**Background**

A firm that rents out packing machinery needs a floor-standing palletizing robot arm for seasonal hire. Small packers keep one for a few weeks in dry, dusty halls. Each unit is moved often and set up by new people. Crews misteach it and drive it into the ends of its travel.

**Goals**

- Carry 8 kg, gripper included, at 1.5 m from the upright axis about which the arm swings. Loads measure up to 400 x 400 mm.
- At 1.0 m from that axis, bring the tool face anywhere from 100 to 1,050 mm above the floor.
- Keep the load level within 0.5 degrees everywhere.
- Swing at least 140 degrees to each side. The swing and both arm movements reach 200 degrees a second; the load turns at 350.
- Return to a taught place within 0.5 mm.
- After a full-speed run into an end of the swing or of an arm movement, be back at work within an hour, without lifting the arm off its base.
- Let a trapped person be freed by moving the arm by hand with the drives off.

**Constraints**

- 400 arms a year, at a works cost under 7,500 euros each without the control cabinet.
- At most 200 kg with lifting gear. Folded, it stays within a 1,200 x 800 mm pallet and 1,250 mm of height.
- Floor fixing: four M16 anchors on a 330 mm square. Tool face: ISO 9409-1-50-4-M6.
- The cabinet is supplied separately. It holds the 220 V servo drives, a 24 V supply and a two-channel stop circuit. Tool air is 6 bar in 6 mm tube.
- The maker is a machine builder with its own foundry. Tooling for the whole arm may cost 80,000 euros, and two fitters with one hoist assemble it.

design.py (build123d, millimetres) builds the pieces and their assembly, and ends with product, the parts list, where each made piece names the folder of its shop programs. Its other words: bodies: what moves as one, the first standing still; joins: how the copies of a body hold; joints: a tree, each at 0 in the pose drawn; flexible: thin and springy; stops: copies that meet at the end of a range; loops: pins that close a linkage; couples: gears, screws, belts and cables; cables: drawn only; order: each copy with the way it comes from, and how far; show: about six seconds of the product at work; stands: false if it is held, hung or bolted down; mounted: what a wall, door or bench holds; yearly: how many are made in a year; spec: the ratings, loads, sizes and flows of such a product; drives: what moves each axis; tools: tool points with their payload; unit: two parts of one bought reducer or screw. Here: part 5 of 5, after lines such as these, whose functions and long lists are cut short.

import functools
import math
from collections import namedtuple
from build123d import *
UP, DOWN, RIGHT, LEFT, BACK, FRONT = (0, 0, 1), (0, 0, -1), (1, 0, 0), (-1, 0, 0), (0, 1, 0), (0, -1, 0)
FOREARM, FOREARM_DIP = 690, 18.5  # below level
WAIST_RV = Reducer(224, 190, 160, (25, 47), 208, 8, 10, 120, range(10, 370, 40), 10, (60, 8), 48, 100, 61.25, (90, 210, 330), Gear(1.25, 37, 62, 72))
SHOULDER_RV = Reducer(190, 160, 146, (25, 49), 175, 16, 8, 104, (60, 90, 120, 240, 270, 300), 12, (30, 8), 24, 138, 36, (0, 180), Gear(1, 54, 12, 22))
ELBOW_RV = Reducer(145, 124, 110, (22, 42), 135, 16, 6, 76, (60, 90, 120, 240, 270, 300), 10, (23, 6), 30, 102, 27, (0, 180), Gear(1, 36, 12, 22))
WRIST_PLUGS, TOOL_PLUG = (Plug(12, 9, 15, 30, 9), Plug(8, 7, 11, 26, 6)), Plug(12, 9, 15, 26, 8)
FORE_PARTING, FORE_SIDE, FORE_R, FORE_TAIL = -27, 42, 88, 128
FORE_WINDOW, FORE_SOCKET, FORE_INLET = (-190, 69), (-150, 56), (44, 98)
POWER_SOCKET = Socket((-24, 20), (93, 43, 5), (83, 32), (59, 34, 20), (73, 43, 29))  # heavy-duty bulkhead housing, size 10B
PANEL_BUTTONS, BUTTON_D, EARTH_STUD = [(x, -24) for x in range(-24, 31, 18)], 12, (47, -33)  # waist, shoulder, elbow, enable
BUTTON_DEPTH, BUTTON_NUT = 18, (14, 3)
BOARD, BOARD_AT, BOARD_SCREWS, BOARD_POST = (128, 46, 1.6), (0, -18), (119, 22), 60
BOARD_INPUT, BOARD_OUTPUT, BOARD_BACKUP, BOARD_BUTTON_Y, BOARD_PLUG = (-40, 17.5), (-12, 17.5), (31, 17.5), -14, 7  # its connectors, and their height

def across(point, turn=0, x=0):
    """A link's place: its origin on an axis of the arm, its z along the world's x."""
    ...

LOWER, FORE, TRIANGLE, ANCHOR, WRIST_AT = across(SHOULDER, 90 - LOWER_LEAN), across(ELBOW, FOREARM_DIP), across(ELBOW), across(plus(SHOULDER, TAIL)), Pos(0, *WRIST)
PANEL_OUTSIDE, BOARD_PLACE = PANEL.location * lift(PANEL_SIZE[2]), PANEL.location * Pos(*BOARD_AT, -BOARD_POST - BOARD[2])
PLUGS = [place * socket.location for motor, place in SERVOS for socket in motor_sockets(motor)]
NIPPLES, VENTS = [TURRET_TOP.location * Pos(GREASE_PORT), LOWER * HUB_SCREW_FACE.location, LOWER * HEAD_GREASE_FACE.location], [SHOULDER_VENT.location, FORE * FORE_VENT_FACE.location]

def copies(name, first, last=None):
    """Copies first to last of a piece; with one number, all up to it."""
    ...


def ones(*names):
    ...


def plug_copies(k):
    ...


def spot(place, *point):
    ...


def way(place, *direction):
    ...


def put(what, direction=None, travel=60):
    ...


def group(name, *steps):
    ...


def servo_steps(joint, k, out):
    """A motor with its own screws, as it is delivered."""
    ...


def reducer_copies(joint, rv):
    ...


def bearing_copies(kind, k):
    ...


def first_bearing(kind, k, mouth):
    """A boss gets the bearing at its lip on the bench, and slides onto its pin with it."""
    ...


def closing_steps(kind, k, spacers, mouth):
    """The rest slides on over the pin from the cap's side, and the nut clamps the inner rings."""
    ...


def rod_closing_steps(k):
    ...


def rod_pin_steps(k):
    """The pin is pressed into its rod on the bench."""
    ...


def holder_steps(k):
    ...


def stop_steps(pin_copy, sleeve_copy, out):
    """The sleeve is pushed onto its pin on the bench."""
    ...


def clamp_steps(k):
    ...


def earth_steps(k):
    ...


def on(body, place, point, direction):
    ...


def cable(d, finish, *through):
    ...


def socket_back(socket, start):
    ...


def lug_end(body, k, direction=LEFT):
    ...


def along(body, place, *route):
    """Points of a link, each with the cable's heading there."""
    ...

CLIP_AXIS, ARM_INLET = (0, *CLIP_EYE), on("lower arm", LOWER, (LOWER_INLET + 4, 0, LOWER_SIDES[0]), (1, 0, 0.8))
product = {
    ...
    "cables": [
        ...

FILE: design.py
        *[cable(2.5, "blue plastic", on("base", PANEL_OUTSIDE, (x, y, -BUTTON_DEPTH), DOWN), on("base", BOARD_PLACE, (x, BOARD_BUTTON_Y, BOARD[2] + BOARD_PLUG), DOWN)) for x, y in PANEL_BUTTONS],
        cable(3, "green plastic", socket_back(POWER_SOCKET, (26, -10)), on("base", PANEL_OUTSIDE, (18, 2, -34), RIGHT), on("base", PANEL_OUTSIDE, (42, -3, -20), (1, 0, 1)), lug_end("base", 0)),
        cable(3, "green plastic", socket_back(POWER_SOCKET, (26, 12)), *along("base", Pos(), ((-40, 140, 122), LEFT), ((-90, 110, 126), FRONT), ((-50, 90, 128), RIGHT), ((14, 100, 132), RIGHT)), lug_end("base", 1)),
        cable(3, "green plastic", lug_end("lower arm", 2, RIGHT), ARM_INLET),
    ],
    "order": [
        put("Base-1"), put("Waist dowel-1", UP, 30), put("Drain plug-1", BACK, 40), *earth_steps(2),
        group("centre gear", put("Centre gear-1"), put("Centre wheel-1", UP, 40), put(bearing_copies("Centre", 1), DOWN, 20), put(bearing_copies("Centre", 2), UP, 20)),
        group("turret", put("Turret-1"), put("Tube seal-1", DOWN, 80), put("Bearing wave washer-1", DOWN, 80), put("@centre gear", DOWN, 80), put("Waist case O-ring-1", DOWN, 30), put(reducer_copies("Waist", WAIST_RV), DOWN, 80),
              put(copies("Waist case screw", 8), DOWN), put("Waist output O-ring-1", DOWN, 10)),
        put("@turret", UP, 80), put(copies("Waist output screw", 9), DOWN, 40), put("Tube O-ring-1", DOWN, 10), put("Cable tube-1", DOWN, 310), put(copies("Tube screw", 4), DOWN, 20),
        put("Tube grommet-1", DOWN, 20), put(["Tube grommet-2", "Grease nipple-1"], UP, 20), *clamp_steps(2),
        group("waist stop", put("Waist stop pin-1"), put("Stop sleeve-1", DOWN, 50)), put("@waist stop", UP, 120), put(copies("Waist stop screw", 4), UP, 40),
        group("harness clamp", put("Waist bracket-1"), *clamp_steps(1)),
        put("@harness clamp", UP, 100), put(copies("Bracket screw", 5, 6), UP, 20),
        group("waist drive", *servo_steps("Waist", 1, UP), put("Waist pinion-1", DOWN), put("Pinion washer-1", DOWN, 10), put("Waist pinion screw-1", DOWN, 20)),
        put("Motor O-ring-1", UP, 20), put("@waist drive", UP, 80), put(copies("Motor screw", 4), UP, 200), put(plug_copies(1), LEFT, 20),
        put("Shoulder case O-ring-1", LEFT), put(reducer_copies("Shoulder", SHOULDER_RV), LEFT, 80), put(copies("Shoulder case screw", 16), LEFT, 50), put("Vent plug-1", UP, 20),
        put("Shoulder seal-1", RIGHT, 30), put("Motor O-ring-2", RIGHT, 20),
        group("shoulder drive", *servo_steps("Shoulder", 2, RIGHT), put("Shoulder pinion-1", LEFT), put("Shoulder pinion screw-1", LEFT, 90)),
        put("@shoulder drive", RIGHT, 140), put(copies("Motor screw", 5, 8), RIGHT, 220), put(plug_copies(2), BACK, 20), *holder_steps(1), put(ones("Anchor dowel", "Anchor diamond pin"), LEFT, 20),
        group("lower arm", put("Lower arm-1"), put(["Shoulder dowel-1", "Elbow dowel-1"], RIGHT, 20), put("Elbow pin-1", RIGHT, 120), *stop_steps("Stop pin-1", "Stop sleeve-2", RIGHT), put("Stop pin screw-1", LEFT, 30),
              put("Grease nipple-3", way(NIPPLES[2], *UP), 20), put("Arm gland-1", RIGHT, 20), put("Arm bracket-1", RIGHT, 20),
              put(copies("Bracket screw", 2), RIGHT, 20), *holder_steps(2), *earth_steps(3), put(ones("Inlet grommet", "Window cover"), LEFT, 20), put(copies("Cover screw", 4), LEFT, 20), *holder_steps(3),
              put([*copies("Shoulder screw O-ring", 6), *copies("Elbow screw O-ring", 6)], RIGHT, 20)),
        put("Shoulder output O-ring-1", LEFT, 20), put("@lower arm", LEFT, 50), put("Shoulder clamp ring-1", LEFT), put(copies("Shoulder output screw", 6), LEFT), put("Grease nipple-2", LEFT, 50),
        group("elbow drive", *servo_steps("Elbow", 3, RIGHT), put("Elbow pinion-1", LEFT), put("Elbow pinion screw-1", LEFT, 80)),
        group("socket cover", put("Socket cover-1"), put(ones("Wrist power socket", "Wrist encoder socket"), RIGHT, 20), put(copies("Wrist socket screw", 4), LEFT, 20), put(ones("Wrist power plug", "Wrist encoder plug"), way(FORE, *RIGHT), 20)),
        group("forearm", put("Forearm-1"), put("Wrist pin-1", LEFT, 150), *[step for k in (1, 2) for step in stop_steps(f"Elbow stop pin-{k}", f"Elbow stop sleeve-{k}", LEFT)],
              put(copies("Keeper washer", 2), LEFT, 10), put(copies("Keeper screw", 2), LEFT, 20),
              group("dip switch", put("Dip switch-1"), put(ones("Dip switch nut", "Dip switch plug"), RIGHT, 30)), put("@dip switch", LEFT, 50),
              put("Elbow case O-ring-1", LEFT), put(reducer_copies("Elbow", ELBOW_RV), LEFT, 140), put(copies("Elbow case screw", 16), LEFT, 50), put("Elbow output O-ring-1", LEFT, 20),
              put("Air union-2", LEFT, 30), put("Vent plug-2", way(VENTS[1], *UP), 20), put("Adapter O-ring-1", RIGHT, 30), put("Elbow adapter-1", RIGHT, 30), put(copies("Adapter screw", 6), RIGHT, 30),
              put(["Elbow seal-1", "Elbow motor O-ring-1"], RIGHT, 30), put("@elbow drive", RIGHT, 120), put(copies("Motor screw", 9, 12), RIGHT, 170), put(ones("Forearm gland", "Tool socket"), RIGHT, 20),
              {"put": ["Tool plug-1"], "path": [[-TOOL_PLUG.grip - 3, 0, 0], spot(across((0, 0), FOREARM_DIP), *Vector(FORE_WINDOW) - Vector(FORE_SOCKET)), [-2 * FORE_SIDE, 0, 0]]},
              group("elbow bracket", put("Elbow bracket-1"), *holder_steps(4)), put("@elbow bracket", way(FORE, *RIGHT), 60), put(copies("Bracket screw", 3, 4), RIGHT, 20), put(plug_copies(3), way(PLUGS[4], *UP), 20),
              put("@socket cover", LEFT, 30), put(copies("Cover screw", 5, 8), LEFT, 20), group("forearm plate", put("Forearm plate-1"), put("Slot grommet-1", RIGHT, 10)), put("@forearm plate", RIGHT, 40),
              put(copies("Plate screw", 4), RIGHT, 20), put("Conduit clip-1", RIGHT, 30), put("Clip screw-1", RIGHT, 20)),
        put("@forearm", RIGHT, 100), put("Elbow clamp ring-1", LEFT, 110), put([*copies("Elbow output screw", 6), "Pivot inner spacer-1"], LEFT, 80),
        group("triangle", put("Triangle-1"), first_bearing("Pivot", 1, LEFT), first_bearing("Rod", 2, RIGHT), first_bearing("Rod", 3, LEFT)),
        put("@triangle", LEFT, 80), *closing_steps("Pivot", 1, ones("Elbow inner spacer", "Elbow outer spacer"), LEFT),
        group("rear rod", put("Rear rod-1"), *rod_pin_steps(1), *rod_pin_steps(2)), put("@rear rod", LEFT), *rod_closing_steps(2),
        group("anchor", put("Anchor bracket-1"), first_bearing("Rod", 1, LEFT)), put("@anchor", LEFT), put(copies("Anchor screw", 4), LEFT, 70), *rod_closing_steps(1),
        group("upper rod", put("Upper rod-1"), *rod_pin_steps(3), *rod_pin_steps(4)), put("@upper rod", RIGHT), *rod_closing_steps(3),
        group("wrist drive", *servo_steps("Wrist", 4, UP), put("Wave generator-1", DOWN, 40), put("Generator washer-1", DOWN, 10), put("Generator screw-1", DOWN, 20)),
        group("wrist", put("Wrist housing-1"), first_bearing("Pivot", 2, RIGHT), first_bearing("Rod", 4, RIGHT),
              put("Wrist case O-ring-1", DOWN, 40), put(ones("Wrist reducer case", "Wrist reducer output"), DOWN), put(copies("Wrist reducer screw", 8), DOWN, 20), put("Tool flange-1", DOWN, 20), put(copies("Flange screw", 8), DOWN, 40),
              put("Wrist motor O-ring-1", UP, 60), put("@wrist drive", UP, 120), put(copies("Wrist motor screw", 4), UP, 140), put(copies("Conduit clip", 2, 3), RIGHT, 30), put(copies("Clip screw", 2, 3), RIGHT, 20)),
        put("Pivot inner spacer-2", RIGHT, 100), put("@wrist", RIGHT, 160), *closing_steps("Pivot", 2, ones("Wrist inner spacer", "Wrist outer spacer"), RIGHT), *rod_closing_steps(4),
        group("connector plate", put("Connector plate-1"), put(ones("Power socket", "Signal socket", "Air union"), BACK, 30), put([*copies("Power socket screw", 4), *copies("Socket screw", 4), "Earth screw-1"], BACK, 30),
              put(copies("Brake button", len(PANEL_BUTTONS)), BACK, 30), *[put(name, FRONT, 20) for name in ones("Earth lock washer", "Earth lug", "Earth nut")], put([*copies("Button nut", len(PANEL_BUTTONS)), "Union nut-1"], FRONT, 30),
              put(copies("Board post", 4), FRONT, 20), put(copies("Post screw", 4), BACK, 20), put("Brake board-1", FRONT, 20), put(copies("Board screw", 4), FRONT, 20)),
        put("@connector plate", BACK, 90), put(copies("Panel screw", 4), BACK, 20),
        *[step for k, side in ((0, RIGHT), (2, LEFT)) for step in (put(copies("Lifting strap", k + 1, k + 2), side, 20), put(copies("Strap screw", 2 * k + 1, 2 * k + 4), side, 40),
                                                                   put(copies("Lifting bar", 2 * k + 1, 2 * k + 4), side, 20), put(copies("Bar screw", 2 * k + 1, 2 * k + 4), side, 160))],
    ],
    "show": [
        {"move": {"shoulder": 45, "elbow": 50}, "seconds": 1.2},
        {"move": {"waist": -55, "shoulder": 85, "elbow": 62, "tool": 55}, "seconds": 1.2},
        {"move": {"shoulder": 55, "elbow": 68}, "seconds": 0.7},
        {"move": {"waist": 75, "tool": -165}, "seconds": 1.2},
        {"move": {"shoulder": 100, "elbow": 98}, "seconds": 0.8},
        {"move": {"waist": 0, "shoulder": 0, "elbow": 0, "tool": 0}, "seconds": 1.5},
    ],
    "stands": False,
    "mounted": ["Base-1"],
    "spec": {"grams": 178000, "mates": [["Tool flange-1", "PCD 50"]]},
}
